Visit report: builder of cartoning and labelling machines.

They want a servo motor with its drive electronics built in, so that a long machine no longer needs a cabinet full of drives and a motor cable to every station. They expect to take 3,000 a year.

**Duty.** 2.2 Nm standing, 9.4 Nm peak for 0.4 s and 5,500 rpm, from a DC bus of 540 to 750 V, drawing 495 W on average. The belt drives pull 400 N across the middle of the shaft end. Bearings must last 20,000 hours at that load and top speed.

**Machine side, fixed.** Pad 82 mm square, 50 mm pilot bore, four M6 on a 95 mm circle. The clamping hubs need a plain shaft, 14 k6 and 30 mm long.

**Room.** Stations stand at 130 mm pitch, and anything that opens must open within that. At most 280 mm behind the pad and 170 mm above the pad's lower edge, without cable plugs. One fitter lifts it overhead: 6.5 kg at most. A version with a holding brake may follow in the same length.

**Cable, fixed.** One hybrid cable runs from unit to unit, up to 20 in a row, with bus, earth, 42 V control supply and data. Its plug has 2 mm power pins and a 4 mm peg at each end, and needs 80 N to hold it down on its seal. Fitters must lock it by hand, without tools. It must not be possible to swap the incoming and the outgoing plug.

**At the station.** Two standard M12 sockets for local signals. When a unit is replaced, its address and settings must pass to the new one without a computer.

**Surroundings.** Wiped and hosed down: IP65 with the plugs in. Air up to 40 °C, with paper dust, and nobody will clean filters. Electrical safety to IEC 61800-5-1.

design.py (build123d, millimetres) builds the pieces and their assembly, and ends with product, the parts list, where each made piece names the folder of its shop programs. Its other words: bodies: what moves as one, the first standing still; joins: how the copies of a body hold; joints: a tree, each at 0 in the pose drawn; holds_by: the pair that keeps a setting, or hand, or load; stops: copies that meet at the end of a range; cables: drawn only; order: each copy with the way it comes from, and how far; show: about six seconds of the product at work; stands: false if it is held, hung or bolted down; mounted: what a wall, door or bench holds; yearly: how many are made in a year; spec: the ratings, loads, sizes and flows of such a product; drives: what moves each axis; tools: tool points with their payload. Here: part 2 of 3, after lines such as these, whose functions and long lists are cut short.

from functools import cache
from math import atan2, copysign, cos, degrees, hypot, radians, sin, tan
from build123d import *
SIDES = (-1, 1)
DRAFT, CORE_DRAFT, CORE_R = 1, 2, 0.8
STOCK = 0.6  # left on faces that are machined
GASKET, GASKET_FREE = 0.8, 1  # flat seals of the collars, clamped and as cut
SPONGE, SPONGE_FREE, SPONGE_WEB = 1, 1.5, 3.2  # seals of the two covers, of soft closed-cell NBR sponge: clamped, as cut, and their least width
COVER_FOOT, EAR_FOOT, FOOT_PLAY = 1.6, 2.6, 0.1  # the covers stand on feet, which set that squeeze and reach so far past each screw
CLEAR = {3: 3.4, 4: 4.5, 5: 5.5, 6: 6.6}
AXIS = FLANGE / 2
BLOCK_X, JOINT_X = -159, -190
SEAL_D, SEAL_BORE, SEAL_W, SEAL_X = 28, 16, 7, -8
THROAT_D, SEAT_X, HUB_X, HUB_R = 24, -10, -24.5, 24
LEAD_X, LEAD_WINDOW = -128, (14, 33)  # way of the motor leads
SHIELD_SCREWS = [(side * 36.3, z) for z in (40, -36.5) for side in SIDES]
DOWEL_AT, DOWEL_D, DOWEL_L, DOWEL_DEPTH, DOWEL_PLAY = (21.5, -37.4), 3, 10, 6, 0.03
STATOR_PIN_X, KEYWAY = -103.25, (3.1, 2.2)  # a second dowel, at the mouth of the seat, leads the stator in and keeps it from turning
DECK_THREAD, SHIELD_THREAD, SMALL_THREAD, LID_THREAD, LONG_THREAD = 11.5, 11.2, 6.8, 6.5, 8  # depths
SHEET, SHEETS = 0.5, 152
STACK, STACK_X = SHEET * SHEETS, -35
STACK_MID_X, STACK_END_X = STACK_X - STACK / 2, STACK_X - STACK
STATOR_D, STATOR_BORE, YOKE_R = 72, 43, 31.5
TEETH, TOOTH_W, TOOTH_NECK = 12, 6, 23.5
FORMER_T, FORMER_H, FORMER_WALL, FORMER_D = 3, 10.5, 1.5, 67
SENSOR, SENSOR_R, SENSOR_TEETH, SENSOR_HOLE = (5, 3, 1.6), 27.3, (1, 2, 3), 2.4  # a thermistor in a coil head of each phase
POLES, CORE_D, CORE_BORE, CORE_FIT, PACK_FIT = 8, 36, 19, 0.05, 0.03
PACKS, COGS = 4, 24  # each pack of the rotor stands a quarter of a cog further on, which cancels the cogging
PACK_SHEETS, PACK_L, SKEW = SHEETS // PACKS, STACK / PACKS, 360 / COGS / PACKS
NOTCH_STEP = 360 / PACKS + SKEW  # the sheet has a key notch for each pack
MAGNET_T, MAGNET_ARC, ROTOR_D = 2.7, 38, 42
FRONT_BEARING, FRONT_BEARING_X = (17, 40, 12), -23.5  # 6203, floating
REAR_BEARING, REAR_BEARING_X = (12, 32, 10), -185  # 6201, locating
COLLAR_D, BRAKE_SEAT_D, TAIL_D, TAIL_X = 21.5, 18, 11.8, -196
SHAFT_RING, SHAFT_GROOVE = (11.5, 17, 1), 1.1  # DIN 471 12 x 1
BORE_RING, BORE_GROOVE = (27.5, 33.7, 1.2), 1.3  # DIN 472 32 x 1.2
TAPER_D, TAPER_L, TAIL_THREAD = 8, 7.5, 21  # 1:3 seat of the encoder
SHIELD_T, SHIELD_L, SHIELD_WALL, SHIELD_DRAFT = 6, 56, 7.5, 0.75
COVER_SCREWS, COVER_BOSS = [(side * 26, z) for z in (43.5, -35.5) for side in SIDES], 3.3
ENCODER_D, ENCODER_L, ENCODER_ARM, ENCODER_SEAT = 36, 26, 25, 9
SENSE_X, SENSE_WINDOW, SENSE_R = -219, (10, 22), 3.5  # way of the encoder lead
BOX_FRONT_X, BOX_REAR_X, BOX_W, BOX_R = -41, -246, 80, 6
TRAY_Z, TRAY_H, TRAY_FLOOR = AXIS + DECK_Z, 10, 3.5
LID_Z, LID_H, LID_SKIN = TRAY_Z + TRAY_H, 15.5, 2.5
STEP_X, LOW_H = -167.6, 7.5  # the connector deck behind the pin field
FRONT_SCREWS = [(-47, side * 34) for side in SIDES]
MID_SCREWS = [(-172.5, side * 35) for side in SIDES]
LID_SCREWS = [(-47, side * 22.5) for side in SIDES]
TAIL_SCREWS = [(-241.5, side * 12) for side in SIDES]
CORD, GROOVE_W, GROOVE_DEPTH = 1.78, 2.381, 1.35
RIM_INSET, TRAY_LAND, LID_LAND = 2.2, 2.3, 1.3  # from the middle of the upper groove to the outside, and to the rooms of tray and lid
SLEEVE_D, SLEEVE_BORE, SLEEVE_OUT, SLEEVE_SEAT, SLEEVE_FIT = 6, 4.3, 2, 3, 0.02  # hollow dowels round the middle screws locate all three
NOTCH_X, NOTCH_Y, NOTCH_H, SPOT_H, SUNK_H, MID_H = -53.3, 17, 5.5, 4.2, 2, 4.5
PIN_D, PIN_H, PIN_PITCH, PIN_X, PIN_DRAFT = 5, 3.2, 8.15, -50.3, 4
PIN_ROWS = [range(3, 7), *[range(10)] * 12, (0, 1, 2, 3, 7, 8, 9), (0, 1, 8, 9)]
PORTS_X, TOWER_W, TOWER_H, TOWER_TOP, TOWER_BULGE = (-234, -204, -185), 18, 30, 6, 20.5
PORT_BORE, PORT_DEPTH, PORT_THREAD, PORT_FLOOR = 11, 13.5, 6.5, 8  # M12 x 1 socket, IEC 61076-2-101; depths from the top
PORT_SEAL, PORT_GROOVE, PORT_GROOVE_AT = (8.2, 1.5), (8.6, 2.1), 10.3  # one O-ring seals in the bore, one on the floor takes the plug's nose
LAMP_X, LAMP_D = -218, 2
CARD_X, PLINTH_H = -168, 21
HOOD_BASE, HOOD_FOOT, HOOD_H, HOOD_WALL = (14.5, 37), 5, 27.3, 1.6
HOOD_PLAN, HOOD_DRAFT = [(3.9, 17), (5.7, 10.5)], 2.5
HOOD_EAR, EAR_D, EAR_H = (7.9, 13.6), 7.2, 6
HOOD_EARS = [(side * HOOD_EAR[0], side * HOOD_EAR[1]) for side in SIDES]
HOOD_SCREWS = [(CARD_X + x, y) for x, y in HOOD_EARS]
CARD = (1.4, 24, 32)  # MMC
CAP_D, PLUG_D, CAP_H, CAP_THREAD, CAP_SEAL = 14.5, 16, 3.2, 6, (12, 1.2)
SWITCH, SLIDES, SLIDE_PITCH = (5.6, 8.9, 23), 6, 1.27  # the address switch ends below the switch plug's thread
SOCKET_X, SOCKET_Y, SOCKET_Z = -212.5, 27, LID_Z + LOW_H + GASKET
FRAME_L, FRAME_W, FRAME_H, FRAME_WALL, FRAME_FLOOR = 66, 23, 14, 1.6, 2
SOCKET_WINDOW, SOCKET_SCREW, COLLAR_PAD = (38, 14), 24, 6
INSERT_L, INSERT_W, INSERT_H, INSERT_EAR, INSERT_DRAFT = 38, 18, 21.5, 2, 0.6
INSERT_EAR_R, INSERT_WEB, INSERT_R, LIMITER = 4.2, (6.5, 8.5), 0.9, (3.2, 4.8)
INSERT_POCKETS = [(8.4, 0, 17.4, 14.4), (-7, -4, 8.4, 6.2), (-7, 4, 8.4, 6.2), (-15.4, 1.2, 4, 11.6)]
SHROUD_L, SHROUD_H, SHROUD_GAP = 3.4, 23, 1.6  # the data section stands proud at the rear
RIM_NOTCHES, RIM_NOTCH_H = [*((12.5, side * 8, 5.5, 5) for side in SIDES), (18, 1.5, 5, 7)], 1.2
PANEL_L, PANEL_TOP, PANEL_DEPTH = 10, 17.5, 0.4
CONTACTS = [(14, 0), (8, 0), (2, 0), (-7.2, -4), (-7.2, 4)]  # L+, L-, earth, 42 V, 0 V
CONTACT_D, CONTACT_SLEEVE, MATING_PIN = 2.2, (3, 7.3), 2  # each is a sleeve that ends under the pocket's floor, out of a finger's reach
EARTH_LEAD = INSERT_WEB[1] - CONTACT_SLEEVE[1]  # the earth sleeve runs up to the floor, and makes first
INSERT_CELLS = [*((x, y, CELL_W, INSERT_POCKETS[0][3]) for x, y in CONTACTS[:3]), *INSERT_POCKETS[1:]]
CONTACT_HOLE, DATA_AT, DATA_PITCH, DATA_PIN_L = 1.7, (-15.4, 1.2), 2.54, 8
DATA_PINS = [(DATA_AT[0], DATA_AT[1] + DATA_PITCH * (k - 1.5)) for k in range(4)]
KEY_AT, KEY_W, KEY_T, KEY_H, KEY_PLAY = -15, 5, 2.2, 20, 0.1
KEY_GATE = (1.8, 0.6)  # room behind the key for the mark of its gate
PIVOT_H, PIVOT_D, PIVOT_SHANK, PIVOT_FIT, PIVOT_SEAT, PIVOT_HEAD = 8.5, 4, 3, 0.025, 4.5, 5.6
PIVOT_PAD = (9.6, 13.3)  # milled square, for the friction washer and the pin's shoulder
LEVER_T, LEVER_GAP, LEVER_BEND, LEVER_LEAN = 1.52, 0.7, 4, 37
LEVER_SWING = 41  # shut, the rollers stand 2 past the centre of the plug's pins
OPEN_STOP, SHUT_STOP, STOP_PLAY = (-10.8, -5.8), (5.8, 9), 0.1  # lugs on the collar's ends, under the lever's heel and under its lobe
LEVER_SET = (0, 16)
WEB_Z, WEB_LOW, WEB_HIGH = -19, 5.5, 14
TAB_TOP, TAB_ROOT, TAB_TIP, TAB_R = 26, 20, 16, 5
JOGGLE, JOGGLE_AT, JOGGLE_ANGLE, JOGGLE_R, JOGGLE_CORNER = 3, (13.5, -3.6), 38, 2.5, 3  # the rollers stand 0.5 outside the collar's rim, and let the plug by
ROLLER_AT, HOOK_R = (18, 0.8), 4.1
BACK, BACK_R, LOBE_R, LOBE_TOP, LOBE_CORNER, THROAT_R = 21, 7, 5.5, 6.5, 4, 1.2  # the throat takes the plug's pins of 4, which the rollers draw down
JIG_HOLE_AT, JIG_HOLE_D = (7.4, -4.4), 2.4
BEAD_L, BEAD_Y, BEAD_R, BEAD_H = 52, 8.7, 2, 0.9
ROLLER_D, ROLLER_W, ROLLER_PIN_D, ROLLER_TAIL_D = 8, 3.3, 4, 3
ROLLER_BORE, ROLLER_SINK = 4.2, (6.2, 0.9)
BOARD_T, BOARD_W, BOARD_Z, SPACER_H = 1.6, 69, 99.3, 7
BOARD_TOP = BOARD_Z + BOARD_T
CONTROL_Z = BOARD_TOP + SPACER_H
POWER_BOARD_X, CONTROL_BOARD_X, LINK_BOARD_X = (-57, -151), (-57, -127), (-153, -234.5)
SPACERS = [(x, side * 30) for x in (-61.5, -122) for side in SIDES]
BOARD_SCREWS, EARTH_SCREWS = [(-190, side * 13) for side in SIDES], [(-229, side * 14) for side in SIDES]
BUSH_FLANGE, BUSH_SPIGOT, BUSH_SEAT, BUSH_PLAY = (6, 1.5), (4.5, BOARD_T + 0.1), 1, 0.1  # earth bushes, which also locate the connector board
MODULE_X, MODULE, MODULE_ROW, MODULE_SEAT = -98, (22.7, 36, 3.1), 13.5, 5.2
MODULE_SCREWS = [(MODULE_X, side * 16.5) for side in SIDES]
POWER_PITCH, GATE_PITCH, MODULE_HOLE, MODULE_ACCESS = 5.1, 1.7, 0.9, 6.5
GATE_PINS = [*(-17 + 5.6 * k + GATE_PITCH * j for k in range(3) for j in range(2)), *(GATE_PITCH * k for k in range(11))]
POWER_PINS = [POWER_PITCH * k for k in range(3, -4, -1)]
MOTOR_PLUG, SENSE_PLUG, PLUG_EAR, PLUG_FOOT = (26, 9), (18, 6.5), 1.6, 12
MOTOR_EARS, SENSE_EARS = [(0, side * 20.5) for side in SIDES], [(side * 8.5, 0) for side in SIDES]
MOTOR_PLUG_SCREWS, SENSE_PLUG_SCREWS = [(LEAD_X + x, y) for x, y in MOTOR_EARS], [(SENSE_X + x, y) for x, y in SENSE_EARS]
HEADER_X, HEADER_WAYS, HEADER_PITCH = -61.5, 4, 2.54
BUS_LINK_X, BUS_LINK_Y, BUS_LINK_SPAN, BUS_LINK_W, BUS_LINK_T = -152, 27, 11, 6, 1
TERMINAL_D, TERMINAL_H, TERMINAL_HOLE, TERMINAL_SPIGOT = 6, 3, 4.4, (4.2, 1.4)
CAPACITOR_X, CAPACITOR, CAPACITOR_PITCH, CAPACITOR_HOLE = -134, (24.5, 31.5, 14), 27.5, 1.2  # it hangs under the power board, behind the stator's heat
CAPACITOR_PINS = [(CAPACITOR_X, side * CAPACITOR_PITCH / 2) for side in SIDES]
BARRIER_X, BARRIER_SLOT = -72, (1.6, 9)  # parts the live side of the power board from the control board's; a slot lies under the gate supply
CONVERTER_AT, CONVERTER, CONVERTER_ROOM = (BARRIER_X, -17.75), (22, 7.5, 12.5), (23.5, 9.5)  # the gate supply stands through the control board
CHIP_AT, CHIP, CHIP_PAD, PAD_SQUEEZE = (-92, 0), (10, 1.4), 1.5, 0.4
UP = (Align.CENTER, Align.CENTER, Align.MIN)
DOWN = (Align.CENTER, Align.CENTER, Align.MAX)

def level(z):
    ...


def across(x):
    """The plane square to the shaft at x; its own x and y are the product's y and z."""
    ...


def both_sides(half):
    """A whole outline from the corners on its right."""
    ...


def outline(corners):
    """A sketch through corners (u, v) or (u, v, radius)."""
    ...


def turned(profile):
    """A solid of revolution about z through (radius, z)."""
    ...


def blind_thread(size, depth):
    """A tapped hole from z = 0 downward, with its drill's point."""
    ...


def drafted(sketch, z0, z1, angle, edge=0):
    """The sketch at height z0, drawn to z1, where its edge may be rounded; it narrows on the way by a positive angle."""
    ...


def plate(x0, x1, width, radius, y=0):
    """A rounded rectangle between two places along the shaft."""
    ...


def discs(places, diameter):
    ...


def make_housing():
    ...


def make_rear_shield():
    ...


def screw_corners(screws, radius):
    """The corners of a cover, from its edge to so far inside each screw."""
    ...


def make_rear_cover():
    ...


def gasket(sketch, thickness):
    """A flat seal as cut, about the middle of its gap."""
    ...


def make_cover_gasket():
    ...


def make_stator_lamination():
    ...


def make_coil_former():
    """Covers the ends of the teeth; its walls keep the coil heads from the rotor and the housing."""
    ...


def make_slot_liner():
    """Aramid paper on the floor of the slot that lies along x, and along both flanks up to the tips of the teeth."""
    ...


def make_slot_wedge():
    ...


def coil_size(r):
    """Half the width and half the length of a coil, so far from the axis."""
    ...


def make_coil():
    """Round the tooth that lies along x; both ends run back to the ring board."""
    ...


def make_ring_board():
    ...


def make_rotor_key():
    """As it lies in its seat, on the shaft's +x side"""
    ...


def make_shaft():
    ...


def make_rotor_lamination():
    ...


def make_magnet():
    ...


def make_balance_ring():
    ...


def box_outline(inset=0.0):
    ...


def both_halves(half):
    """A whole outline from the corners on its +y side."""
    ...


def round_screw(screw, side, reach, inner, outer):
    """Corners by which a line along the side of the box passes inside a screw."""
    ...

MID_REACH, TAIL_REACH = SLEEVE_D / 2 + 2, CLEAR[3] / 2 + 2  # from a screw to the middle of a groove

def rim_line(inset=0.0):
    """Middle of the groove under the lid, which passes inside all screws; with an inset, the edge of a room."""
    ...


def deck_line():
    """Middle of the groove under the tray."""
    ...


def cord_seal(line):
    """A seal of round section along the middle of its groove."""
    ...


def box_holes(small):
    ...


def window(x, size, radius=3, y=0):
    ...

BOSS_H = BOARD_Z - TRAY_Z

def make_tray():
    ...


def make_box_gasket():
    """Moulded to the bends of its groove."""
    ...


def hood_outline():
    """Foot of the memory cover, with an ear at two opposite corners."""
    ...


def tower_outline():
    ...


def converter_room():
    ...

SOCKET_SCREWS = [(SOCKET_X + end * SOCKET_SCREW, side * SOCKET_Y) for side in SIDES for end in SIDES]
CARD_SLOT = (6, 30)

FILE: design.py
@cache
def lid_skin():
    edge, lean = BOX_W / 2 + 8, (LID_H - NOTCH_H) * tan(radians(CORE_DRAFT))
    notch_x, notch_y = NOTCH_X - lean, NOTCH_Y - lean
    with BuildPart() as lid:
        add(drafted(box_outline(), -STOCK, LID_H, 1.5))
        add(drafted(plate(STEP_X, BOX_REAR_X - 8, 2 * edge, 2), LOW_H, LID_H, -CORE_DRAFT), mode=Mode.SUBTRACT)
        for side in SIDES:
            (mid, mid_y), flip = MID_SCREWS[1], lambda corners: outline([(u, side * v, r) for u, v, r in corners])
            add(drafted(flip([(notch_x, edge, 3), (notch_x, notch_y, 6), (BOX_FRONT_X + 8, notch_y, 3), (BOX_FRONT_X + 8, edge, 3)]), LID_H, NOTCH_H, CORE_DRAFT, 1.4), mode=Mode.SUBTRACT)
            add(drafted(flip([(STEP_X - 0.2, edge, 1), (STEP_X - 0.2, mid_y - 5, 3), (mid - 5.3, mid_y - 5, 3), (mid - 5.3, mid_y + 2.5, 2), (mid - 13, BOX_W / 2, 2), (mid - 13, edge, 1)]),
                        MID_H, LOW_H, -3), mode=Mode.SUBTRACT)
        fillet(lid.faces().sort_by(Axis.Z)[-1].edges(), 0.5)
        for big, small in zip(FRONT_SCREWS, LID_SCREWS):
            add(drafted(discs([big], 9.3), SPOT_H, NOTCH_H, -4), mode=Mode.SUBTRACT)
            add(drafted(discs([small], 6.5), SUNK_H, NOTCH_H, -4), mode=Mode.SUBTRACT)
        # Plinth of the memory cover, with its lug, and the tower of the small ports
        add(drafted(window(CARD_X, (HOOD_BASE[0] + 0.4, HOOD_BASE[1] + 0.4), 2.2), LOW_H, PLINTH_H, 1.5))
        for screw in HOOD_SCREWS:
            add(drafted(discs([screw], EAR_D + 0.5), LOW_H, PLINTH_H, 1.5))
        add(drafted(plate(CARD_X + 5, CARD_X + 14, 10, 1, -1.5), LID_H, PLINTH_H - 1, 3))
        add(drafted(tower_outline(), LOW_H, TOWER_H, 1.2))
        add(drafted(discs([(PORTS_X[1], 0)], TOWER_BULGE), LOW_H, TOWER_H, 1.2))
        add(drafted(plate(PORTS_X[2], CARD_X, 12, 1), LOW_H, PLINTH_H - 3, 1.5))
        tip = PIN_D / 2 - PIN_H * tan(radians(PIN_DRAFT))
        with Locations(*[(PIN_X - i * PIN_PITCH, (j - 4.5) * PIN_PITCH, LID_H) for i, row in enumerate(PIN_ROWS) for j in row]):
            add(turned([(0, 0), (PIN_D / 2 + 0.35, 0), (PIN_D / 2, 0.3), (tip, PIN_H, 0.4), (0, PIN_H)]))
    return lid.part


@cache
def lid_core():
    """All that is hollow under the lid"""
    ceiling, inset, port = LOW_H - LID_SKIN, RIM_INSET + LID_LAND + 0.35, TOWER_H - PORT_DEPTH
    side, notch_x, notch_y = BOX_W / 2 - inset, NOTCH_X - 2.5, NOTCH_Y - 2.8
    with BuildPart() as core:
        add(drafted(rim_line(LID_LAND), -STOCK, ceiling, 3))
        add(drafted(both_halves([(BOX_FRONT_X - inset, notch_y, 1.5), (notch_x, notch_y, 6), (notch_x, side, 1.5), (STEP_X + 3.5, side, 1.5)]), ceiling, LID_H - LID_SKIN, 3, CORE_R))
        add(drafted(plate(PORTS_X[0] - 6.8, PORTS_X[2] + 6.8, TOWER_W - 4.6, 6.5), ceiling, port, CORE_DRAFT))
        add(drafted(plate(PORTS_X[0] + 8.5, PORTS_X[2] - 8.5, TOWER_W - 5.4, 3), port, TOWER_H - TOWER_TOP, CORE_DRAFT))
        add(drafted(window(CARD_X, (CARD_SLOT[0] + 1, CARD_SLOT[1] + 1), 1.5), ceiling, PLINTH_H, CORE_DRAFT))
        add(drafted(plate(CARD_X, STEP_X + 8, CARD_SLOT[1] + 2.5, 1.5), ceiling, LID_H - LID_SKIN, 3))
        add(drafted(plate(PORTS_X[2], CARD_X, 7, 1), ceiling, PLINTH_H - 3 - LID_SKIN, 3))
        add(drafted(discs(HOOD_SCREWS[1:], 5.5), LID_H - LID_SKIN, LID_H - 5, 5), mode=Mode.SUBTRACT)
        add(drafted(converter_room(), LID_H - LID_SKIN, BOARD_TOP + CONVERTER[2] + 1 - LID_Z, 15))
        add(drafted(discs([(PORTS_X[1], 0)], 10.4), TOWER_H - TOWER_TOP, TOWER_H, 3))
        with Locations(*[(x, 0) for x in PORTS_X[::2]]):  # the cone leads the O-ring in
            add(turned([(0, port), (PORT_BORE / 2 + 0.65, port), (PORT_BORE / 2 - 0.25, port + 1.8), (PORT_BORE / 2 - 0.7, TOWER_H), (0, TOWER_H)]))
        for side in SIDES:
            add(drafted(window(SOCKET_X, SOCKET_WINDOW, 2, side * SOCKET_Y), ceiling, LOW_H, 4))
        for screw in SOCKET_SCREWS:
            add(drafted(discs([screw], 7), ceiling, 1.2, 4), mode=Mode.SUBTRACT)
        chip = CONTROL_Z + BOARD_T + CHIP[1] + CHIP_PAD - PAD_SQUEEZE - LID_Z
        add(drafted(window(CHIP_AT[0], (13, 13), 2, CHIP_AT[1]), LID_H - LID_SKIN, chip, 5), mode=Mode.SUBTRACT)
    return core.part


@cache
def lid_casting():
    with BuildPart() as lid:
        add(lid_skin())
        add(lid_core(), mode=Mode.SUBTRACT)
    return lid.part


def make_lid():
    with BuildPart() as lid:
        add(lid_casting())
        split(bisect_by=Plane.XY)
        extrude(box_holes(LID_SCREWS + TAIL_SCREWS), amount=LOW_H + 0.1, mode=Mode.SUBTRACT)
        extrude(discs(MID_SCREWS, SLEEVE_D + DOWEL_PLAY), amount=SLEEVE_SEAT, mode=Mode.SUBTRACT)
        with Locations(*SOCKET_SCREWS):
            Cylinder(3 / 2, LOW_H + 1, align=UP, mode=Mode.SUBTRACT)
        with Locations(level(TOWER_H)):
            with Locations(*[(x, 0) for x in PORTS_X[::2]]):  # M12 x 1, IEC 61076-2-101
                Cylinder(PORT_BORE / 2, PORT_DEPTH, align=DOWN, mode=Mode.SUBTRACT)
                Cylinder(12 / 2, PORT_THREAD, align=DOWN, mode=Mode.SUBTRACT)
            with Locations((PORTS_X[1], 0)):
                Cylinder(12 / 2, TOWER_TOP, align=DOWN, mode=Mode.SUBTRACT)
            with Locations((LAMP_X, 0)):
                Cylinder(LAMP_D / 2, TOWER_TOP, align=DOWN, mode=Mode.SUBTRACT)
        with Locations(level(PLINTH_H)), Locations(*HOOD_SCREWS):
            add(blind_thread(3, SMALL_THREAD), mode=Mode.SUBTRACT)
    return lid.part


# ======== Memory cover and caps
def hood_plan(inset=0.0):
    (end_x, end_y), (side_x, side_y) = HOOD_PLAN
    quarter = [(side_x - inset, side_y, 3), (end_x - inset, end_y - inset, 2 if inset else 1.8)]
    half = [*((u, -v, r) for u, v, r in reversed(quarter)), *quarter]
    return outline([*half, *((-u, -v, r) for u, v, r in half)])


def hood_room():
    return drafted(hood_plan(HOOD_WALL - 0.2), 0, HOOD_H - HOOD_WALL, HOOD_DRAFT, HOOD_WALL / 2)


def make_memory_cover():
    feet = hood_outline() & screw_corners(HOOD_EARS, EAR_FOOT)
    with BuildPart() as cover:
        add(drafted(plate(-HOOD_BASE[0] / 2, HOOD_BASE[0] / 2, HOOD_BASE[1], 2), 0, HOOD_FOOT, DRAFT))
        add(drafted(hood_plan(), HOOD_FOOT, HOOD_H, HOOD_DRAFT))
        fillet(cover.faces().sort_by(Axis.Z)[-1].edges(), 0.5)
        add([drafted(foot, 0, -SPONGE, DRAFT) for foot in feet.faces()])
        for ear in HOOD_EARS:
            add(drafted(discs([ear], EAR_D), 0, EAR_H, DRAFT))
            for z in EAR_H, -SPONGE:
                add(drafted(discs([ear], CLEAR[3]), 0, z, -DRAFT), mode=Mode.SUBTRACT)
        add(hood_room(), mode=Mode.SUBTRACT)
    return cover.part


def hood_gasket_outline():
    with BuildSketch() as sketch:
        RectangleRounded(*HOOD_BASE, 2)
        RectangleRounded(2 * (HOOD_EAR[0] - EAR_FOOT - FOOT_PLAY - SPONGE_WEB), CARD_SLOT[1], 1.5, mode=Mode.SUBTRACT)
        add(screw_corners(HOOD_EARS, EAR_FOOT + FOOT_PLAY), mode=Mode.SUBTRACT)
    return sketch.sketch


def make_hood_gasket():
    return gasket(hood_gasket_outline(), SPONGE_FREE)


def cap(diameter):
    """A screw cap M12 x 1; z = 0 under its head."""
    return turned([(0, 1), (4.45, 1), (4.6, -CAP_THREAD), (5.5, -CAP_THREAD), (6, 0.5 - CAP_THREAD), (6, 0), (diameter / 2, 0), (diameter / 2 - 0.1, CAP_H, 0.6), (0, CAP_H)])


def make_port_cap():
    return cap(CAP_D)


def make_switch_plug():
    with BuildPart() as plug:
        add(cap(PLUG_D))
        add(drafted(plate(-0.9, 0.9, PLUG_D - 4, 0.4), CAP_H, CAP_H - 1, 5), mode=Mode.SUBTRACT)  # coin slot
    return plug.part


# ======== Hybrid socket: origin in the middle of the underside; the lever's web lies on the -y side
def make_socket_collar(machined=True):
    end, reach = FRAME_L / 2, LEVER_GAP + LEVER_T
    (near, far), swing = SHUT_STOP, radians(LEVER_SWING)
    flank = lambda y: PIVOT_H + (y * cos(swing) - LOBE_R - STOP_PLAY) / sin(swing)  # the front of the lobe, as the lever stands shut
    with BuildPart() as collar:
        add(drafted(plate(-end, end, FRAME_W, 2.5), 0, FRAME_H, DRAFT))
        add(drafted(plate(FRAME_WALL - end, end - FRAME_WALL, FRAME_W - 2 * FRAME_WALL, 1.5), FRAME_H, FRAME_FLOOR, 1.5, 0.6), mode=Mode.SUBTRACT)
        for way in SIDES:
            add(drafted(plate(way * (end - PIVOT_SEAT), way * (end - 1), 8.5, 1), FRAME_FLOOR, PIVOT_H + 3.8, 1.5))
            add(drafted(plate(way * (end - 1.2), way * (end + STOCK), PIVOT_PAD[0], 0.5), 0, PIVOT_PAD[1], DRAFT))
            # Stops of the lever, open and shut
            add(drafted(plate(way * (end - 3), way * (end + reach), OPEN_STOP[1] - OPEN_STOP[0], 0.5, sum(OPEN_STOP) / 2), 0, PIVOT_H - HEEL - STOP_PLAY, 3))
            lug = drafted(plate(way * (end - 1.2), way * (end + reach), far - near, 0.5, (near + far) / 2), 0, PIVOT_H, DRAFT)
            add(lug.split(Plane((0, near, flank(near)), z_dir=(0, cos(swing), -sin(swing)))))
            # A pad bears on the lid and sets the gasket's squeeze
            add(drafted(discs([(way * SOCKET_SCREW, 0)], COLLAR_PAD), 0, -GASKET, 5))
            for z in FRAME_FLOOR, -GASKET:
                add(drafted(discs([(way * SOCKET_SCREW, 0)], CLEAR[3]), 0, z, -3), mode=Mode.SUBTRACT)
        add(drafted(window(0, SOCKET_WINDOW, 2), 0, FRAME_FLOOR, -3), mode=Mode.SUBTRACT)
        if machined:
            with Locations(*[(way * (end + STOCK), 0) for way in SIDES]):
                Box(2 * STOCK, PIVOT_PAD[0] + 1, FRAME_H, align=UP, mode=Mode.SUBTRACT)
            with Locations(Location((0, 0, PIVOT_H), (0, 90, 0))):
                Cylinder(PIVOT_SHANK / 2, FRAME_L + 1, mode=Mode.SUBTRACT)
    return collar.part


def collar_gasket_outline():
    with BuildSketch() as sketch:
        RectangleRounded(FRAME_L, FRAME_W, 2.5)
        RectangleRounded(*SOCKET_WINDOW, 2, mode=Mode.SUBTRACT)
        add(discs([(-SOCKET_SCREW, 0), (SOCKET_SCREW, 0)], COLLAR_PAD + 0.4), mode=Mode.SUBTRACT)
    return sketch.sketch


def make_collar_gasket():
    return gasket(collar_gasket_outline(), GASKET_FREE)


def key_outline(play, out):
    """Dovetail of the coding key, which stands so far out of the face at y = 0."""
    neck = KEY_W / 2 - 0.5 + play
    return outline(both_sides([(neck, -out), (neck, 0.6), (KEY_W / 2 + play, KEY_T + play)]))


def insert_block():
    return drafted(window(0, (INSERT_L, INSERT_W), 1), 0, SHROUD_H, INSERT_DRAFT)


def insert_hollows():
    """The slot that takes the coding key from below; and the cells under the floor, with the seats of the contacts"""
    foot = Pos(KEY_AT, -INSERT_W / 2) * (key_outline(KEY_PLAY, 1) + window(0, (KEY_GATE[0], 2 * KEY_GATE[1]), 0.4, KEY_T + KEY_PLAY))
    slot = drafted(foot, 0, KEY_H + KEY_PLAY, INSERT_DRAFT) & insert_block()
    seats = [drafted(discs([pin], CONTACT_SLEEVE[0] + 0.35), INSERT_WEB[0] - 1, CONTACT_SLEEVE[1] + 0.1 + EARTH_LEAD * (pin == CONTACTS[2]), DRAFT) for pin in CONTACTS]
    cones = [drafted(discs([pin], 2.1), INSERT_WEB[0], INSERT_WEB[0] + 0.7, 30) for pin in DATA_PINS]
    return [slot, *seats, *cones, *(drafted(window(x, (length, width), INSERT_R + 0.3, y), 0, INSERT_WEB[0], DRAFT, INSERT_R) for x, y, length, width in INSERT_CELLS)]


def make_socket_insert():
    rear, face = -INSERT_L / 2, -INSERT_W / 2
    with BuildPart() as insert:
        add(insert_block())
        add(drafted(plate(rear + SHROUD_L, INSERT_L, 2 * INSERT_W, 1), INSERT_H, SHROUD_H, -5), mode=Mode.SUBTRACT)
        add(drafted(window(rear, (3 * SHROUD_L, SHROUD_GAP), 0.3, DATA_AT[1]), INSERT_H, SHROUD_H, -5), mode=Mode.SUBTRACT)
        add(drafted(window(0, (2 * (SOCKET_SCREW + INSERT_EAR_R), 9), 2.5), 0, INSERT_EAR, CORE_DRAFT))
        fillet([e for e in insert.edges().filter_by(Axis.Y) if abs(e.center().Z - INSERT_EAR) < 0.01 and abs(e.center().X) < INSERT_L / 2], INSERT_R)
        for x, y, length, width in INSERT_POCKETS:
            add(drafted(window(x, (length, width), INSERT_R + 0.3, y), SHROUD_H, INSERT_WEB[1], INSERT_DRAFT, INSERT_R), mode=Mode.SUBTRACT)
        add(insert_hollows(), mode=Mode.SUBTRACT)
        extrude(level(INSERT_WEB[0]) * (discs(CONTACTS, MATING_PIN + 0.3) + discs(DATA_PINS, 1.2)), amount=INSERT_WEB[1] - INSERT_WEB[0], mode=Mode.SUBTRACT)
        extrude(discs([(-SOCKET_SCREW, 0), (SOCKET_SCREW, 0)], LIMITER[1] + 0.15), amount=INSERT_EAR, mode=Mode.SUBTRACT)
        # The way of the plug's coding rib runs through the top; the key's wings stay caught under its sides
        add(drafted(window(KEY_AT, (KEY_W - 1, 2 * KEY_T), 0.3, face), SHROUD_H, KEY_H + KEY_PLAY, DRAFT), mode=Mode.SUBTRACT)
        # Polarising notches in the rim, and the sunk panel in the side
        for x, y, *size in RIM_NOTCHES:
            add(drafted(window(x, size, 0.5, y), INSERT_H, INSERT_H - RIM_NOTCH_H, 5), mode=Mode.SUBTRACT)
        with BuildSketch(Plane.XZ.offset(-face - PANEL_DEPTH - 0.1)):
            with Locations((0, PANEL_TOP)):
                Rectangle(PANEL_L, PANEL_L, align=(Align.CENTER, Align.MAX))
        extrude(amount=1, taper=-5, mode=Mode.SUBTRACT)
    return insert.part


def make_coding_key():
    with BuildPart() as key:
        add(drafted(key_outline(0, 0.2), 0, KEY_H, INSERT_DRAFT))
        add(drafted(plate(-0.6, 0.6, 1.2, 0.3), KEY_H, 1, DRAFT / 2), mode=Mode.SUBTRACT)
    return key.part


# ======== Lever: origin on the pivot axis, between the arms
ARM_X = FRAME_L / 2 + LEVER_GAP
HEEL = -WEB_LOW * cos(radians(LEVER_LEAN)) - (WEB_Z + LEVER_T) * sin(radians(LEVER_LEAN))  # the arms' lower edge, level as the lever stands open
LEVER_REACH = 12  # the formed sheet runs so far past the pivot before it is trimmed


def on_arm(inward, up):
    """A place on the arm, given level and plumb as the lever stands open."""
    lean = radians(LEVER_LEAN)
    return up * cos(lean) - inward * sin(lean), inward * cos(lean) + up * sin(lean)


def arm_outline():
    """From the web along the heel, round eye and lobe into the throat, round the hook and down the back."""
    lean, (hook_y, hook_z) = radians(LEVER_LEAN), ROLLER_AT
    chin, crown = hook_y - HOOK_R, hook_y + HOOK_R
    back_z = lambda y: (y * sin(lean) - BACK) / cos(lean)
    with BuildSketch() as sketch:
        add(outline([(WEB_LOW, WEB_Z - 2), (WEB_LOW, WEB_Z + LEVER_T), (*on_arm(LOBE_R, -HEEL), LOBE_R), (*on_arm(LOBE_R, LOBE_TOP), LOBE_CORNER),
                     (chin, (LOBE_TOP - chin * cos(lean)) / sin(lean), THROAT_R), (chin, hook_z), (crown, hook_z), (crown, back_z(crown), BACK_R),
                     (WEB_HIGH, back_z(WEB_HIGH), 2.5), (WEB_HIGH, WEB_Z - 2)]))
        with Locations(ROLLER_AT):
            Circle(HOOK_R)
    return sketch.sketch


def web_outline():
    """The web with its thumb tab, between the bends of the arms."""
    flat = ARM_X - LEVER_BEND
    return outline(both_sides([(flat, WEB_LOW, 0), (flat, WEB_HIGH, 0), (TAB_ROOT / 2, WEB_HIGH, 4), (TAB_TIP / 2, TAB_TOP, TAB_R)]))


@cache
def lever_form(depth):
    """All that lies inside the pressing, up to so deep in its sheet: a trough with a bead along its floor and a step in each wall."""
    side, floor, (step_y, step_z) = ARM_X + depth, WEB_Z + LEVER_T - depth, JOGGLE_AT
    spread, run = depth * tan(radians(JOGGLE_ANGLE / 2)), JOGGLE / tan(radians(JOGGLE_ANGLE))
    with BuildPart() as form:
        with Locations((0, TAB_TOP / 2, floor)):
            Box(side, 4 * TAB_TOP, 4 * TAB_TOP, align=(Align.MIN, Align.CENTER, Align.MIN))
        fillet(form.edges().filter_by(Axis.Y).group_by(Axis.Z)[0].sort_by(Axis.X)[-1], LEVER_BEND + depth)
        # The hook is joggled out; its step runs round the throat and dies away in the lobe
        foot = plate(step_y - run - spread, 2 * TAB_TOP, 2 * (TAB_TOP - step_z + run + spread), JOGGLE_CORNER + run + spread, TAB_TOP)
        add(across(0) * drafted(foot, side, side + JOGGLE, 90 - JOGGLE_ANGLE, JOGGLE_R + depth))
        wall = form.faces().filter_by(lambda face: face.inner_wires())[0]
        fillet(wall.inner_wires()[0].edges(), JOGGLE_R + LEVER_T - depth)
        # Bead along the web
        with BuildSketch(level(WEB_Z + LEVER_T + BEAD_R - BEAD_H)):
            add(outline([(0, BEAD_Y), (0, BEAD_Y + BEAD_R + depth), (BEAD_L / 2, BEAD_Y + BEAD_R + depth), (BEAD_L / 2, BEAD_Y)]))
            with Locations((BEAD_L / 2, BEAD_Y)):
                Circle(BEAD_R + depth)
            split(bisect_by=Plane.XZ.offset(-BEAD_Y), keep=Keep.BOTTOM)
        revolve(axis=Axis((0, BEAD_Y, WEB_Z + LEVER_T + BEAD_R - BEAD_H), (1, 0, 0)))
        fillet([e for e in form.edges(Select.NEW) if abs(e.center().Z - floor) < 0.01 and e.center().X > 1], 0.5 + LEVER_T - depth)
        with Locations((0, -LEVER_REACH, LEVER_REACH)):
            Box(2 * FRAME_L, TAB_TOP + 2 * LEVER_REACH, FRAME_L, align=(Align.CENTER, Align.MIN, Align.MAX), mode=Mode.INTERSECT)
        mirror(about=Plane.YZ)
    return form.part


ARM_HOLES = [(0, 0, PIVOT_D + 0.2), (*JIG_HOLE_AT, JIG_HOLE_D), (*ROLLER_AT, ROLLER_TAIL_D + 0.1)]


def make_lever():
    with BuildPart() as trim:
        with BuildSketch(Plane.YZ):
            add(arm_outline())
            for u, v, diameter in ARM_HOLES:
                add(discs([(u, v)], diameter), mode=Mode.SUBTRACT)
        extrude(amount=FRAME_L, both=True)
        extrude(level(WEB_Z - 2) * web_outline(), amount=LEVER_T + 3)
    with BuildPart() as lever:
        add(lever_form(LEVER_T))
        add(lever_form(0), mode=Mode.SUBTRACT)
        add(trim.part, mode=Mode.INTERSECT)
    return lever.part


def pivot_pin_profile(grinding=0.0):
    """z = 0 under the head. The shank is pressed into the collar up to the shoulder, which sets the friction washer's gap."""
    r, neck, head = (PIVOT_SHANK + PIVOT_FIT) / 2 + grinding, LEVER_T + LEVER_GAP, PIVOT_HEAD / 2
    length = neck + PIVOT_SEAT
    return [(0, -length), (r - 0.4, -length), (r, 0.7 - length), (r, -neck), (PIVOT_D / 2, -neck), (PIVOT_D / 2, 0), (head, 0), (head, 0.6), (head - 0.4, 1.3), (head - 1.3, 1.8), (0, 2)]


def make_pivot_pin():
    return turned(pivot_pin_profile())


def make_roller():
    bore, r, sink, floor = ROLLER_BORE / 2, ROLLER_D / 2, ROLLER_SINK[0] / 2, ROLLER_W - ROLLER_SINK[1]
    return turned([(bore, 0), (r, 0), (r, ROLLER_W - 0.3), (r - 0.3, ROLLER_W), (sink, ROLLER_W), (sink, floor), (bore, floor)])


def roller_pin_head():
    """From the shoulder, at z = 0, up to the head that lies sunk in the roller."""
    neck = ROLLER_W - 0.7
    return [(ROLLER_PIN_D / 2, 0), (ROLLER_PIN_D / 2, neck), (2.9, neck), (2.9, neck + 0.9), (0, neck + 0.9)]


def make_roller_pin():
    """As riveted over the hook."""
    r = ROLLER_TAIL_D / 2
    return turned([(0, -LEVER_T - 0.2), (0.8, -LEVER_T - 0.6), (1.7, -LEVER_T - 0.6), (2.1, -LEVER_T), (r, -LEVER_T), (r, 0), *roller_pin_head()])


# ======== Boards: z = 0 on the underside, x counts from the flange face
MODULE_PINS = [*((MODULE_X + MODULE_ROW, y) for y in GATE_PINS), *((MODULE_X - MODULE_ROW, y) for y in POWER_PINS)]
CONTACT_PLACES = [(SOCKET_X + x, side * SOCKET_Y + y) for side in SIDES for x, y in CONTACTS]


def bus_link_holes(end):
    return [(BUS_LINK_X + end * BUS_LINK_SPAN / 2, side * BUS_LINK_Y) for side in SIDES]


def board(shape, *holes):
    with BuildPart() as part:
        with BuildSketch():
            add(shape)
            for places, diameter in holes:
                add(discs(places, diameter), mode=Mode.SUBTRACT)
        extrude(amount=BOARD_T)
    return part.part


def make_power_board():
    return board(plate(*POWER_BOARD_X, BOARD_W, 2) - window(BARRIER_X, BARRIER_SLOT, 0.7, CONVERTER_AT[1]), (SPACERS, 3.2), (MODULE_SCREWS, MODULE_ACCESS), (MODULE_PINS, MODULE_HOLE),
                 (CAPACITOR_PINS, CAPACITOR_HOLE), (bus_link_holes(1), TERMINAL_HOLE))


def make_control_board():
    return board(plate(*CONTROL_BOARD_X, BOARD_W, 2) - converter_room(), (SPACERS, 3.2))


def connector_board_outline():
    (front, rear), side = LINK_BOARD_X, BOARD_W / 2
    return both_halves([(front, side, 2), *round_screw(MID_SCREWS[1], side, MID_REACH + TRAY_LAND + 1.2, 4, 1), (rear, side, 2), (rear, 5, 1), (rear - 5.5, 5, 1)])


def make_connector_board():
    return board(connector_board_outline(), (BOARD_SCREWS, 3.2), (EARTH_SCREWS, BUSH_SPIGOT[0] + BUSH_PLAY), (CONTACT_PLACES, CONTACT_HOLE), (bus_link_holes(-1), TERMINAL_HOLE))


def make_bus_link():
    """Copper strap, screwed to a terminal on the connector board and to one on the power board."""
    with BuildPart() as link:
        with BuildSketch():
            SlotCenterToCenter(BUS_LINK_SPAN, BUS_LINK_W)
            with GridLocations(BUS_LINK_SPAN, 1, 2, 1):
                Circle(CLEAR[3] / 2, mode=Mode.SUBTRACT)
        extrude(amount=BUS_LINK_T)
    return link.part


# ======== Bought parts, to their catalogue sizes
def ring(bore, outside, height):
    return turned([(bore / 2, 0), (outside / 2, 0), (outside / 2, height), (bore / 2, height)])

def make_cap_screw(size, length):
    """ISO 4762"""
    head, key = {3: (5.5, 2.5), 4: (7, 3), 5: (8.5, 4)}[size]
    r, tip = size / 2, 0.12 * size
    with BuildPart() as screw:
        add(turned([(0, -length), (r - tip, -length), (r, tip - length), (r, 0), (head / 2, 0), (head / 2, 0.9 * size), (head / 2 - 0.08 * size, size), (0, size)]))
        with BuildSketch(level(size)):
            RegularPolygon(key / 2, 6, major_radius=False)
        extrude(amount=-0.55 * size, mode=Mode.SUBTRACT)
    return screw.part


def make_pan_screw(length):
    """ISO 7045 M3"""
    with BuildPart() as screw:
        add(turned([(0, -length), (1.15, -length), (1.5, 0.36 - length), (1.5, 0), (2.8, 0), (2.8, 1.1), (2.4, 1.9), (1.6, 2.4), (0, 2.4)]))
        with Locations((0, 0, 2.4)), PolarLocations(0, 2, 0, 180):
            Box(3, 0.7, 1.4, align=DOWN, mode=Mode.SUBTRACT)
    return screw.part


def make_dowel():
    r = DOWEL_D / 2
    return turned([(0, 0), (r - 0.3, 0), (r, 0.3), (r, DOWEL_L - 0.3), (r - 0.3, DOWEL_L), (0, DOWEL_L)])


def make_sleeve():
    """Hollow dowel; z = 0 on the tray's underside."""
    r, bore, low, high = (SLEEVE_D + SLEEVE_FIT) / 2, SLEEVE_BORE / 2, -SLEEVE_OUT, TRAY_H + SLEEVE_OUT
    return turned([(bore, low), (r - 0.4, low), (r, low + 0.7), (r, high - 0.7), (r - 0.4, high), (bore, high)])


def make_inner_ring(bore, outside, width):
    r = (bore + 0.32 * (outside - bore)) / 2
    return turned([(bore / 2, 0), (r, 0), (r, 0.35 * width), (r - 0.7, 0.35 * width), (r - 0.7, 0.65 * width), (r, 0.65 * width), (r, width), (bore / 2, width)])


def make_outer_ring(bore, outside, width):
    lip, land, r = (bore + 0.32 * (outside - bore)) / 2 + 0.1, (bore + 0.6 * (outside - bore)) / 2, outside / 2
    return turned([(r, 0), (r, width), (land, width), (land, width - 0.3), (lip, width - 0.3), (lip, 0.65 * width - 0.05), (lip - 0.7, 0.65 * width - 0.05),
                   (lip - 0.7, 0.35 * width + 0.05), (lip, 0.35 * width + 0.05), (lip, 0.3), (land, 0.3), (land, 0)])


def make_retaining_ring(bore, outside, thickness):
    with BuildPart() as clip:
        add(ring(bore, outside, thickness))
        Box(2.5, outside, thickness, align=(Align.CENTER, Align.MIN, Align.MIN), mode=Mode.SUBTRACT)
    return clip.part


def make_wave_spring():
    return ring(33, 39.5, SEAT_X - FRONT_BEARING_X - FRONT_BEARING[2])


def make_o_ring(bore, cord):
    with BuildPart() as seal:
        Torus((bore + cord) / 2, cord / 2)
    return seal.part


def make_shaft_seal():
    """DIN 3760 A; the open side faces the driven machine."""
    r, lip = SEAL_D / 2 + 0.05, SEAL_BORE / 2 - 0.1
    return turned([(r, 0), (r, SEAL_W), (r - 1.6, SEAL_W), (r - 1.6, 1.5), (lip + 1.6, 1.5), (lip + 1.6, SEAL_W - 2), (lip + 2, SEAL_W - 0.4), (lip + 0.9, SEAL_W - 0.4),
                   (lip, SEAL_W - 2), (lip + 0.6, SEAL_W - 3.5), (lip + 0.6, 0)])


def make_encoder():
    """Case with its spring torque arm; z = 0 at the end of the motor shaft."""
    face = JOINT_X - ENCODER_SEAT - TAIL_X
    with BuildPart() as encoder:
        with BuildSketch(level(face)):
            SlotCenterToCenter(2 * ENCODER_ARM, 8)
            Circle(ENCODER_D / 2 - 4)
            add(discs([(-ENCODER_ARM, 0), (ENCODER_ARM, 0)], 3.2), mode=Mode.SUBTRACT)
        extrude(amount=-0.5)
        add(turned([(0, face - 0.5), (ENCODER_D / 2, face - 0.5), (ENCODER_D / 2, face - ENCODER_L, 1.5), (0, face - ENCODER_L)]))
        with Locations((0, ENCODER_D / 2 - 1, SENSE_X - TAIL_X)):
            Box(12, 6, 6)
        Cylinder(5.1, 2 * (ENCODER_L - face), mode=Mode.SUBTRACT)
    return encoder.part


def make_encoder_hub():
    return turned([(2.1, TAPER_L), (TAPER_D / 2 - TAPER_L / 6, TAPER_L), (TAPER_D / 2, 0), (TAPER_D / 2, -1), (5, -1), (5, -27), (3.7, -27), (3.7, -17), (2.1, -17)])


def make_power_module():
    """Its leads rise through the power board."""
    top = BOARD_TOP + 1 - TRAY_Z - MODULE_SEAT
    with BuildPart() as module:
        Box(*MODULE, align=UP)
        with BuildSketch():
            with Locations(*[(0, y + 1.5 * y / abs(y)) for _, y in MODULE_SCREWS]):
                SlotCenterToCenter(3, 3.3, 90)
        extrude(amount=MODULE[2], mode=Mode.SUBTRACT)
        for x, y in MODULE_PINS:
            way = 1 if x > MODULE_X else -1
            with Locations((way * (MODULE_ROW - 1.25), y, 2)):
                Box(3, 0.6, 0.5, align=UP)
            with Locations((way * MODULE_ROW, y, 2)):
                Box(0.5, 0.6, top - 2, align=UP)
    return module.part


def make_spacer():
    with BuildPart() as spacer:
        with BuildSketch():
            RegularPolygon(5.5 / 2, 6, major_radius=False)
        extrude(amount=SPACER_H)
        Cylinder(3 / 2, 6, align=DOWN)
        with Locations((0, 0, SPACER_H)):
            Cylinder(3 / 2, 5.5, align=DOWN, mode=Mode.SUBTRACT)
    return spacer.part


def make_header(socket):
    """Two rows of pins on the power board, or their socket under the control board."""
    with BuildPart() as header:
        Box(2 * HEADER_PITCH, HEADER_WAYS * HEADER_PITCH, SPACER_H - 2.5 if socket else 2.5, align=UP)
        with GridLocations(HEADER_PITCH, HEADER_PITCH, 2, HEADER_WAYS):
            if socket:
                Box(0.7, 0.7, 4, align=UP, mode=Mode.SUBTRACT)
            else:
                Box(0.64, 0.64, 6, align=UP)
    return header.part


def make_lead_socket(length, width):
    """A keyed socket that hangs under a board, with a funnel for its plug."""
    with BuildPart() as socket:
        Box(width, length, 7, align=DOWN)
        with Locations((0, 0, -2)):
            Box(width - 2, length - 2, 6, align=DOWN, mode=Mode.SUBTRACT)
        chamfer(socket.faces().sort_by(Axis.Z)[0].inner_wires()[0].edges(), 0.7)
        with Locations((1.5 - width / 2, length / 2 - 1.5, -2)):
            Box(1, 1, 4, align=DOWN)
    return socket.part


def make_lead_plug(length, width, ears):
    """z = 0 on the underside of the board that it mates with; its ears lie on the deck."""
    face = PLUG_EAR - BOSS_H
    with BuildPart() as plug:
        with Locations((0, 0, face)):
            Box(width - 2.1, length - 2.1, 5, align=UP)
        chamfer(plug.faces().sort_by(Axis.Z)[-1].edges(), 0.6)
        with Locations((1.5 - width / 2, length / 2 - 1.5, face)):
            Box(1.1, 1.1, 5, align=UP, mode=Mode.SUBTRACT)
        with Locations((0, 0, face)):
            Box(width, length, face + PLUG_FOOT, align=DOWN)
        with BuildSketch(level(face)):
            SlotCenterPoint((0, 0), ears[1], 6)
            add(discs(ears, CLEAR[3]), mode=Mode.SUBTRACT)
        extrude(amount=-PLUG_EAR)
    return plug.part


CONTACT_SHOULDER = SOCKET_Z + FRAME_FLOOR + INSERT_WEB[0] - BOARD_TOP


def make_terminal():
    (spigot, depth), r = TERMINAL_SPIGOT, TERMINAL_D / 2
    return turned([(1.5, -depth), (spigot / 2, -depth), (spigot / 2, 0), (r, 0), (r, TERMINAL_H), (1.5, TERMINAL_H)])


def make_earth_bush():
    """z = 0 on the board's underside. Its screw clamps metal only: the spigot stands proud of the board."""
    (flange, depth), (spigot, height) = BUSH_FLANGE, BUSH_SPIGOT
    return turned([(1.6, -depth), (flange / 2 - 0.3, -depth), (flange / 2, 0.3 - depth), (flange / 2, 0), (spigot / 2, 0), (spigot / 2, height), (1.6, height)])


def make_capacitor():
    """It lies on its side, with its leads bent through the board at x = 0."""
    bend, height = 1.5, CAPACITOR[2] / 2
    with BuildPart() as capacitor:
        with Locations((-bend - CAPACITOR[0] / 2, 0)):
            Box(*CAPACITOR, align=UP)
        for _, y in CAPACITOR_PINS:
            with BuildLine(Plane.XZ.offset(-y)):
                FilletPolyline((0, -BOARD_T - 1), (0, height), (-bend - 1, height), radius=1)
            with BuildSketch(level(-BOARD_T - 1)):
                add(discs([(0, y)], 0.8))
            sweep()
    return capacitor.part


def make_contact(lead=0.0):
    """z = 0 on the board."""
    r, (outside, length), foot = CONTACT_D / 2, CONTACT_SLEEVE, CONTACT_SHOULDER - INSERT_WEB[0]
    top, bore = foot + length + lead, MATING_PIN / 2
    return turned([(0, -3), (0.75, -3), (0.75, 0), (r, 0), (r, foot - 0.4), (outside / 2, foot), (outside / 2, top - 0.2), (outside / 2 - 0.2, top), (bore, top), (bore, foot + 1), (0, foot + 1)])


def make_data_header():
    with BuildPart() as header:
        Box(2.5, 4 * DATA_PITCH, CONTACT_SHOULDER - 0.2, align=UP)
        with GridLocations(1, DATA_PITCH, 1, 4):
            Box(0.64, 0.64, CONTACT_SHOULDER + DATA_PIN_L, align=UP)
    return header.part


def make_port_insert():
    """Contact carrier of an A-coded M12 socket, with its floor and the groove of its O-ring."""
    mouth, r, root = LID_Z + TOWER_H - BOARD_TOP, PORT_BORE / 2 - 0.05, PORT_GROOVE[0] / 2
    top, floor = mouth - 1.5, mouth - PORT_FLOOR
    low, high = (mouth - PORT_GROOVE_AT + side * PORT_GROOVE[1] / 2 for side in SIDES)
    with BuildPart() as insert:
        add(turned([(0, 0), (r, 0), (r, low), (root, low), (root, high), (r, high), (r, floor - 0.3), (r - 0.3, floor), (4.1, floor), (4.1, top - 0.4), (3.7, top), (0, top)]))
        with Locations((0, 4.1, top)):  # keyway
            Box(1.4, 2, 4.8, align=DOWN, mode=Mode.SUBTRACT)
        with Locations((0, 0, top)):
            Cylinder(0.6, 7, align=DOWN, mode=Mode.SUBTRACT)
            with PolarLocations(2.5, 4, 45):
                Cylinder(0.6, 7, align=DOWN, mode=Mode.SUBTRACT)
    return insert.part


CARD_FLOOR = 14.6


def make_card_holder():
    with BuildPart() as holder:
        Box(CARD_SLOT[0] - 1.5, CARD_SLOT[1] - 2.6, CARD_FLOOR + 6, align=UP)
        with Locations((0, 0, CARD_FLOOR)):
            Box(CARD[0] + 0.1, CARD[1] + 0.1, 6, align=UP, mode=Mode.SUBTRACT)
    return holder.part


def make_address_switch():
    """Slides on a raised header, in reach of a small screwdriver through the switch plug's hole."""
    with BuildPart() as switch:
        Box(*SWITCH, align=UP)
        with Locations((0, 0, SWITCH[2])), GridLocations(1, SLIDE_PITCH, 1, SLIDES):
            Box(2.4, 0.8, 0.5, align=DOWN, mode=Mode.SUBTRACT)
    return switch.part


def block(length, width, height):
    with BuildPart() as part:
        Box(length, width, height, align=UP)
    return part.part


LAMP_PIPE_L = LID_Z + TOWER_H - BOARD_TOP - 2


def make_light_pipe():
    return turned([(0, -LAMP_PIPE_L), (LAMP_D / 2 - 0.02, -LAMP_PIPE_L), (LAMP_D / 2 - 0.02, 0), (1.4, 0), (1.2, 0.3), (0, 0.4)])


# ======== Places
def on_axis(x, turn=0, back=False):
    """Puts a round part's z on the shaft, toward the output end or back."""
    return Plane((x, 0, AXIS), (0, 1, 0), (1, 0, 0)).location * Rot(0, 0, turn) * Rot(0, 180 * back, 0)


def from_behind(x, y, z):
    return Location((x, y, AXIS + z), (0, -90, 0))


def on_coil_head(tooth):
    """On the sloping rear head of a coil, with z pointing away from it."""
    return on_axis(STACK_MID_X, 360 / TEETH * tooth) * Location((SENSOR_R, 0, -coil_size(SENSOR_R)[1]), (0, 180 + 180 / TEETH, 0))


def at_socket(side):
    return Location((SOCKET_X, side * SOCKET_Y, SOCKET_Z), (0, 0, 90 + 90 * side))


def at_lever(side):
    lean = radians(LEVER_LEAN - LEVER_SET[side > 0])
    return at_socket(side) * Plane((0, 0, PIVOT_H), (-1, 0, 0), (0, cos(lean), sin(lean))).location


def on_pivot(side, end, out):
    """On the pivot axis, so far out from the end of the collar, with z pointing outward."""
    return at_socket(side) * Location((end * (FRAME_L / 2 + out), 0, PIVOT_H), (0, 90 * end, 0))


def on_hook(side, end):
    """On the inner face of a hook, with z pointing between the arms."""
    return at_lever(side) * Location((end * (ARM_X + JOGGLE), *ROLLER_AT), (0, -90 * end, 0))


ENDS = [(side, end) for side in SIDES for end in SIDES]
RING_BOARD_X = STACK_END_X - FORMER_H
MAGNET_PLACES = [(pack, 360 / POLES * k - SKEW * pack) for pack in range(PACKS) for k in range(POLES)]
COVER_X = JOINT_X - SHIELD_L - SPONGE
HOOD_Z, TOWER_Z = LID_Z + PLINTH_H + SPONGE, LID_Z + TOWER_H
CAP_Z = TOWER_Z + 1
INSERT_Z = SOCKET_Z + FRAME_FLOOR
MODULE_TOP, STRAP_Z = TRAY_Z + MODULE_SEAT + MODULE[2], BOARD_TOP + TERMINAL_H
TERMINALS, EARTH_PLACES = [*bus_link_holes(1), *bus_link_holes(-1)], CONTACT_PLACES[2::5]
PORT_SEALS = [(x, 0, TOWER_Z - depth) for depth in (PORT_GROOVE_AT, PORT_FLOOR - PORT_SEAL[1] / 2) for x in PORTS_X[::2]]
TOOTHED, SPRING_WASHER = (3.2, 6, 0.4), (3.1, 6.2, 0.7)

if __name__ == "__main__":
    stator_lamination, rotor_lamination = make_stator_lamination(), make_rotor_lamination()
    former, liner, coil, magnet, balance_ring = make_coil_former(), make_slot_liner(), make_coil(), make_magnet(), make_balance_ring()
    collar, collar_gasket, insert, lever = make_socket_collar(), make_collar_gasket(), make_socket_insert(), make_lever()
    pivot_pin, roller, roller_pin, port_cap = make_pivot_pin(), make_roller(), make_roller_pin(), make_port_cap()
    contact, data_header, port_insert, spacer, bus_link = make_contact(), make_data_header(), make_port_insert(), make_spacer(), make_bus_link()
    earth_contact, terminal, dowel, sleeve, earth_bush = make_contact(EARTH_LEAD), make_terminal(), make_dowel(), make_sleeve(), make_earth_bush()
    wedge, thermistor, port_seal = make_slot_wedge(), block(*SENSOR), make_o_ring(*PORT_SEAL)
    toothed, spring_washer, limiter = ring(*TOOTHED), ring(*SPRING_WASHER), ring(*LIMITER, INSERT_EAR)
    m5x25, m4x25, m4x16, m3x25, m3x8 = (make_cap_screw(*size) for size in ((5, 25), (4, 25), (4, 16), (3, 25), (3, 8)))
    pan5, pan6, pan10, pan12, pan16 = (make_pan_screw(length) for length in (5, 6, 10, 12, 16))
    washer5, washer4, friction_washer, cap_seal = ring(5.3, 9, 1), ring(4.3, 9, 0.8), ring(4.3, 9, 0.5), make_o_ring(*CAP_SEAL)
    assembly = Compound(children=[
        Pos(0, 0, AXIS) * make_housing(),  # Housing-1
        *[on_axis(STACK_X - SHEET * (k + 1)) * stator_lamination for k in range(SHEETS)],  # Stator lamination
        *[on_axis(STACK_MID_X, 360 / TEETH * (k + 0.5)) * liner for k in range(TEETH)],  # Slot liner
        *[place * former for place in (on_axis(STACK_X), on_axis(STACK_END_X, back=True))],  # Coil former
        *[on_axis(STACK_MID_X, 360 / TEETH * k) * coil for k in range(TEETH)],  # Coil
        *[on_axis(STACK_MID_X, 360 / TEETH * (k + 0.5)) * wedge for k in range(TEETH)],  # Slot wedge
        *[on_coil_head(tooth) * thermistor for tooth in SENSOR_TEETH],  # Thermistor
        on_axis(RING_BOARD_X, back=True) * make_ring_board(),  # Ring board-1
        on_axis(0) * make_shaft(),  # Shaft-1
        *[place * balance_ring for place in (on_axis(STACK_X), on_axis(STACK_END_X, back=True))],  # Balance ring
        on_axis(STACK_MID_X) * make_rotor_key(),  # Rotor key-1
        *[on_axis(STACK_X - SHEET * (k + 1), -NOTCH_STEP * (k // PACK_SHEETS)) * rotor_lamination for k in range(SHEETS)],  # Rotor lamination
        *[on_axis(STACK_X - PACK_L * (pack + 1), angle) * magnet for pack, angle in MAGNET_PLACES],  # Magnet
        on_axis(STACK_END_X) * ring(CORE_D + 2 * MAGNET_T, ROTOR_D, STACK),  # Bandage-1
        on_axis(FRONT_BEARING_X) * make_inner_ring(*FRONT_BEARING),  # Front bearing inner-1
        on_axis(FRONT_BEARING_X) * make_outer_ring(*FRONT_BEARING),  # Front bearing outer-1
        on_axis(FRONT_BEARING_X + FRONT_BEARING[2]) * make_wave_spring(),  # Wave spring-1
        on_axis(SEAL_X) * make_shaft_seal(),  # Shaft seal-1
        on_axis(SEAL_X + SEAL_W - 2) * make_o_ring(SEAL_BORE + 3, 1.6),  # Garter spring-1
        on_axis(REAR_BEARING_X) * make_inner_ring(*REAR_BEARING),  # Rear bearing inner-1
        on_axis(REAR_BEARING_X) * make_outer_ring(*REAR_BEARING),  # Rear bearing outer-1
        on_axis(REAR_BEARING_X + REAR_BEARING[2]) * make_retaining_ring(*BORE_RING),  # Bore ring-1
        on_axis(REAR_BEARING_X, back=True) * make_retaining_ring(*SHAFT_RING),  # Shaft ring-1
        on_axis(JOINT_X) * make_rear_shield(),  # Rear shield-1
        *[place * dowel for place in (from_behind(JOINT_X + DOWEL_DEPTH, *DOWEL_AT), Pos(STATOR_PIN_X, 0, AXIS + STATOR_D / 2 - KEYWAY[1] + 0.2))],  # Dowel
        *[from_behind(JOINT_X - SHIELD_T, y, z) * m4x16 for y, z in SHIELD_SCREWS],  # Shield screw
        on_axis(TAIL_X) * make_encoder(),  # Encoder-1
        on_axis(TAIL_X) * make_encoder_hub(),  # Encoder hub-1
        from_behind(TAIL_X - 17, 0, 0) * make_cap_screw(4, 35),  # Encoder screw-1
        *[from_behind(JOINT_X - ENCODER_SEAT - 0.5, side * ENCODER_ARM, 0) * pan6 for side in SIDES],  # Arm screw
        on_axis(COVER_X + SPONGE / 2) * make_cover_gasket(),  # Cover gasket-1
        on_axis(COVER_X) * make_rear_cover(),  # Rear cover-1
        *[from_behind(COVER_X - 2, y, z) * m3x8 for y, z in COVER_SCREWS],  # Cover screw
        Pos(0, 0, TRAY_Z + GROOVE_DEPTH / 2) * cord_seal(deck_line()),  # Deck seal-1
        Pos(0, 0, LID_Z - GROOVE_DEPTH / 2) * make_box_gasket(),  # Box gasket-1
        Pos(0, 0, TRAY_Z) * make_tray(),  # Tray-1
        *[Pos(x, y, TRAY_Z) * sleeve for x, y in MID_SCREWS],  # Dowel sleeve
        Pos(MODULE_X, 0, TRAY_Z + MODULE_SEAT) * make_power_module(),  # Power module-1
        *[Pos(x, y, MODULE_TOP) * spring_washer for x, y in MODULE_SCREWS],  # Spring washer
        *[Pos(x, y, MODULE_TOP + SPRING_WASHER[2]) * pan16 for x, y in MODULE_SCREWS],  # Module screw
        Pos(0, 0, BOARD_Z) * make_power_board(),  # Power board-1
        Pos(LEAD_X, 0, BOARD_Z) * make_lead_socket(*MOTOR_PLUG),  # Motor socket-1
        Pos(LEAD_X, 0, BOARD_Z) * make_lead_plug(*MOTOR_PLUG, MOTOR_EARS),  # Motor plug-1
        Pos(HEADER_X, 0, BOARD_TOP) * make_header(socket=False),  # Board header-1
        Location((CAPACITOR_X, 0, BOARD_Z), (180, 0, 0)) * make_capacitor(),  # Bus capacitor-1
        *[Pos(x, y, BOARD_TOP) * spacer for x, y in SPACERS],  # Spacer
        Pos(0, 0, CONTROL_Z) * make_control_board(),  # Control board-1
        Pos(HEADER_X, 0, BOARD_TOP + 2.5) * make_header(socket=True),  # Board socket-1
        Pos(*CHIP_AT, CONTROL_Z + BOARD_T) * block(CHIP[0], CHIP[0], CHIP[1]),  # Processor-1
        Pos(*CHIP_AT, CONTROL_Z + BOARD_T + CHIP[1]) * block(CHIP[0], CHIP[0], CHIP_PAD),  # Thermal pad-1
        *[Pos(x, y, CONTROL_Z + BOARD_T) * pan6 for x, y in SPACERS],  # Board screw
        Pos(0, 0, BOARD_Z) * make_connector_board(),  # Connector board-1
        *[Pos(x, y, BOARD_TOP) * pan6 for x, y in BOARD_SCREWS],  # Board screw
        *[Pos(x, y, BOARD_Z) * earth_bush for x, y in EARTH_SCREWS],  # Earth bush
        *[Pos(x, y, BOARD_Z + BUSH_SPIGOT[1] + TOOTHED[2]) * pan10 for x, y in EARTH_SCREWS],  # Earth screw
        *[Pos(x, y, BOARD_TOP) * terminal for x, y in TERMINALS],  # Bus terminal
        *[Pos(BUS_LINK_X, side * BUS_LINK_Y, STRAP_Z) * bus_link for side in SIDES],  # Bus link
        *[Pos(x, y, STRAP_Z + BUS_LINK_T) * pan5 for x, y in TERMINALS],  # Link screw
        Pos(SENSE_X, 0, BOARD_Z) * make_lead_socket(*SENSE_PLUG),  # Encoder socket-1
        Pos(SENSE_X, 0, BOARD_Z) * make_lead_plug(*SENSE_PLUG, SENSE_EARS),  # Encoder plug-1
        *[Pos(x, y, TRAY_Z + PLUG_EAR) * pan6 for x, y in MOTOR_PLUG_SCREWS + SENSE_PLUG_SCREWS],  # Plug screw
        *[Pos(x, y, BOARD_TOP) * contact for x, y in CONTACT_PLACES if (x, y) not in EARTH_PLACES],  # Contact
        *[Pos(x, y, BOARD_TOP) * earth_contact for x, y in EARTH_PLACES],  # Earth contact
        *[Pos(SOCKET_X + DATA_AT[0], side * SOCKET_Y + DATA_AT[1], BOARD_TOP) * data_header for side in SIDES],  # Data contacts
        *[Pos(x, 0, BOARD_TOP) * port_insert for x in PORTS_X[::2]],  # Port insert
        *[Pos(*place) * port_seal for place in PORT_SEALS],  # Port seal
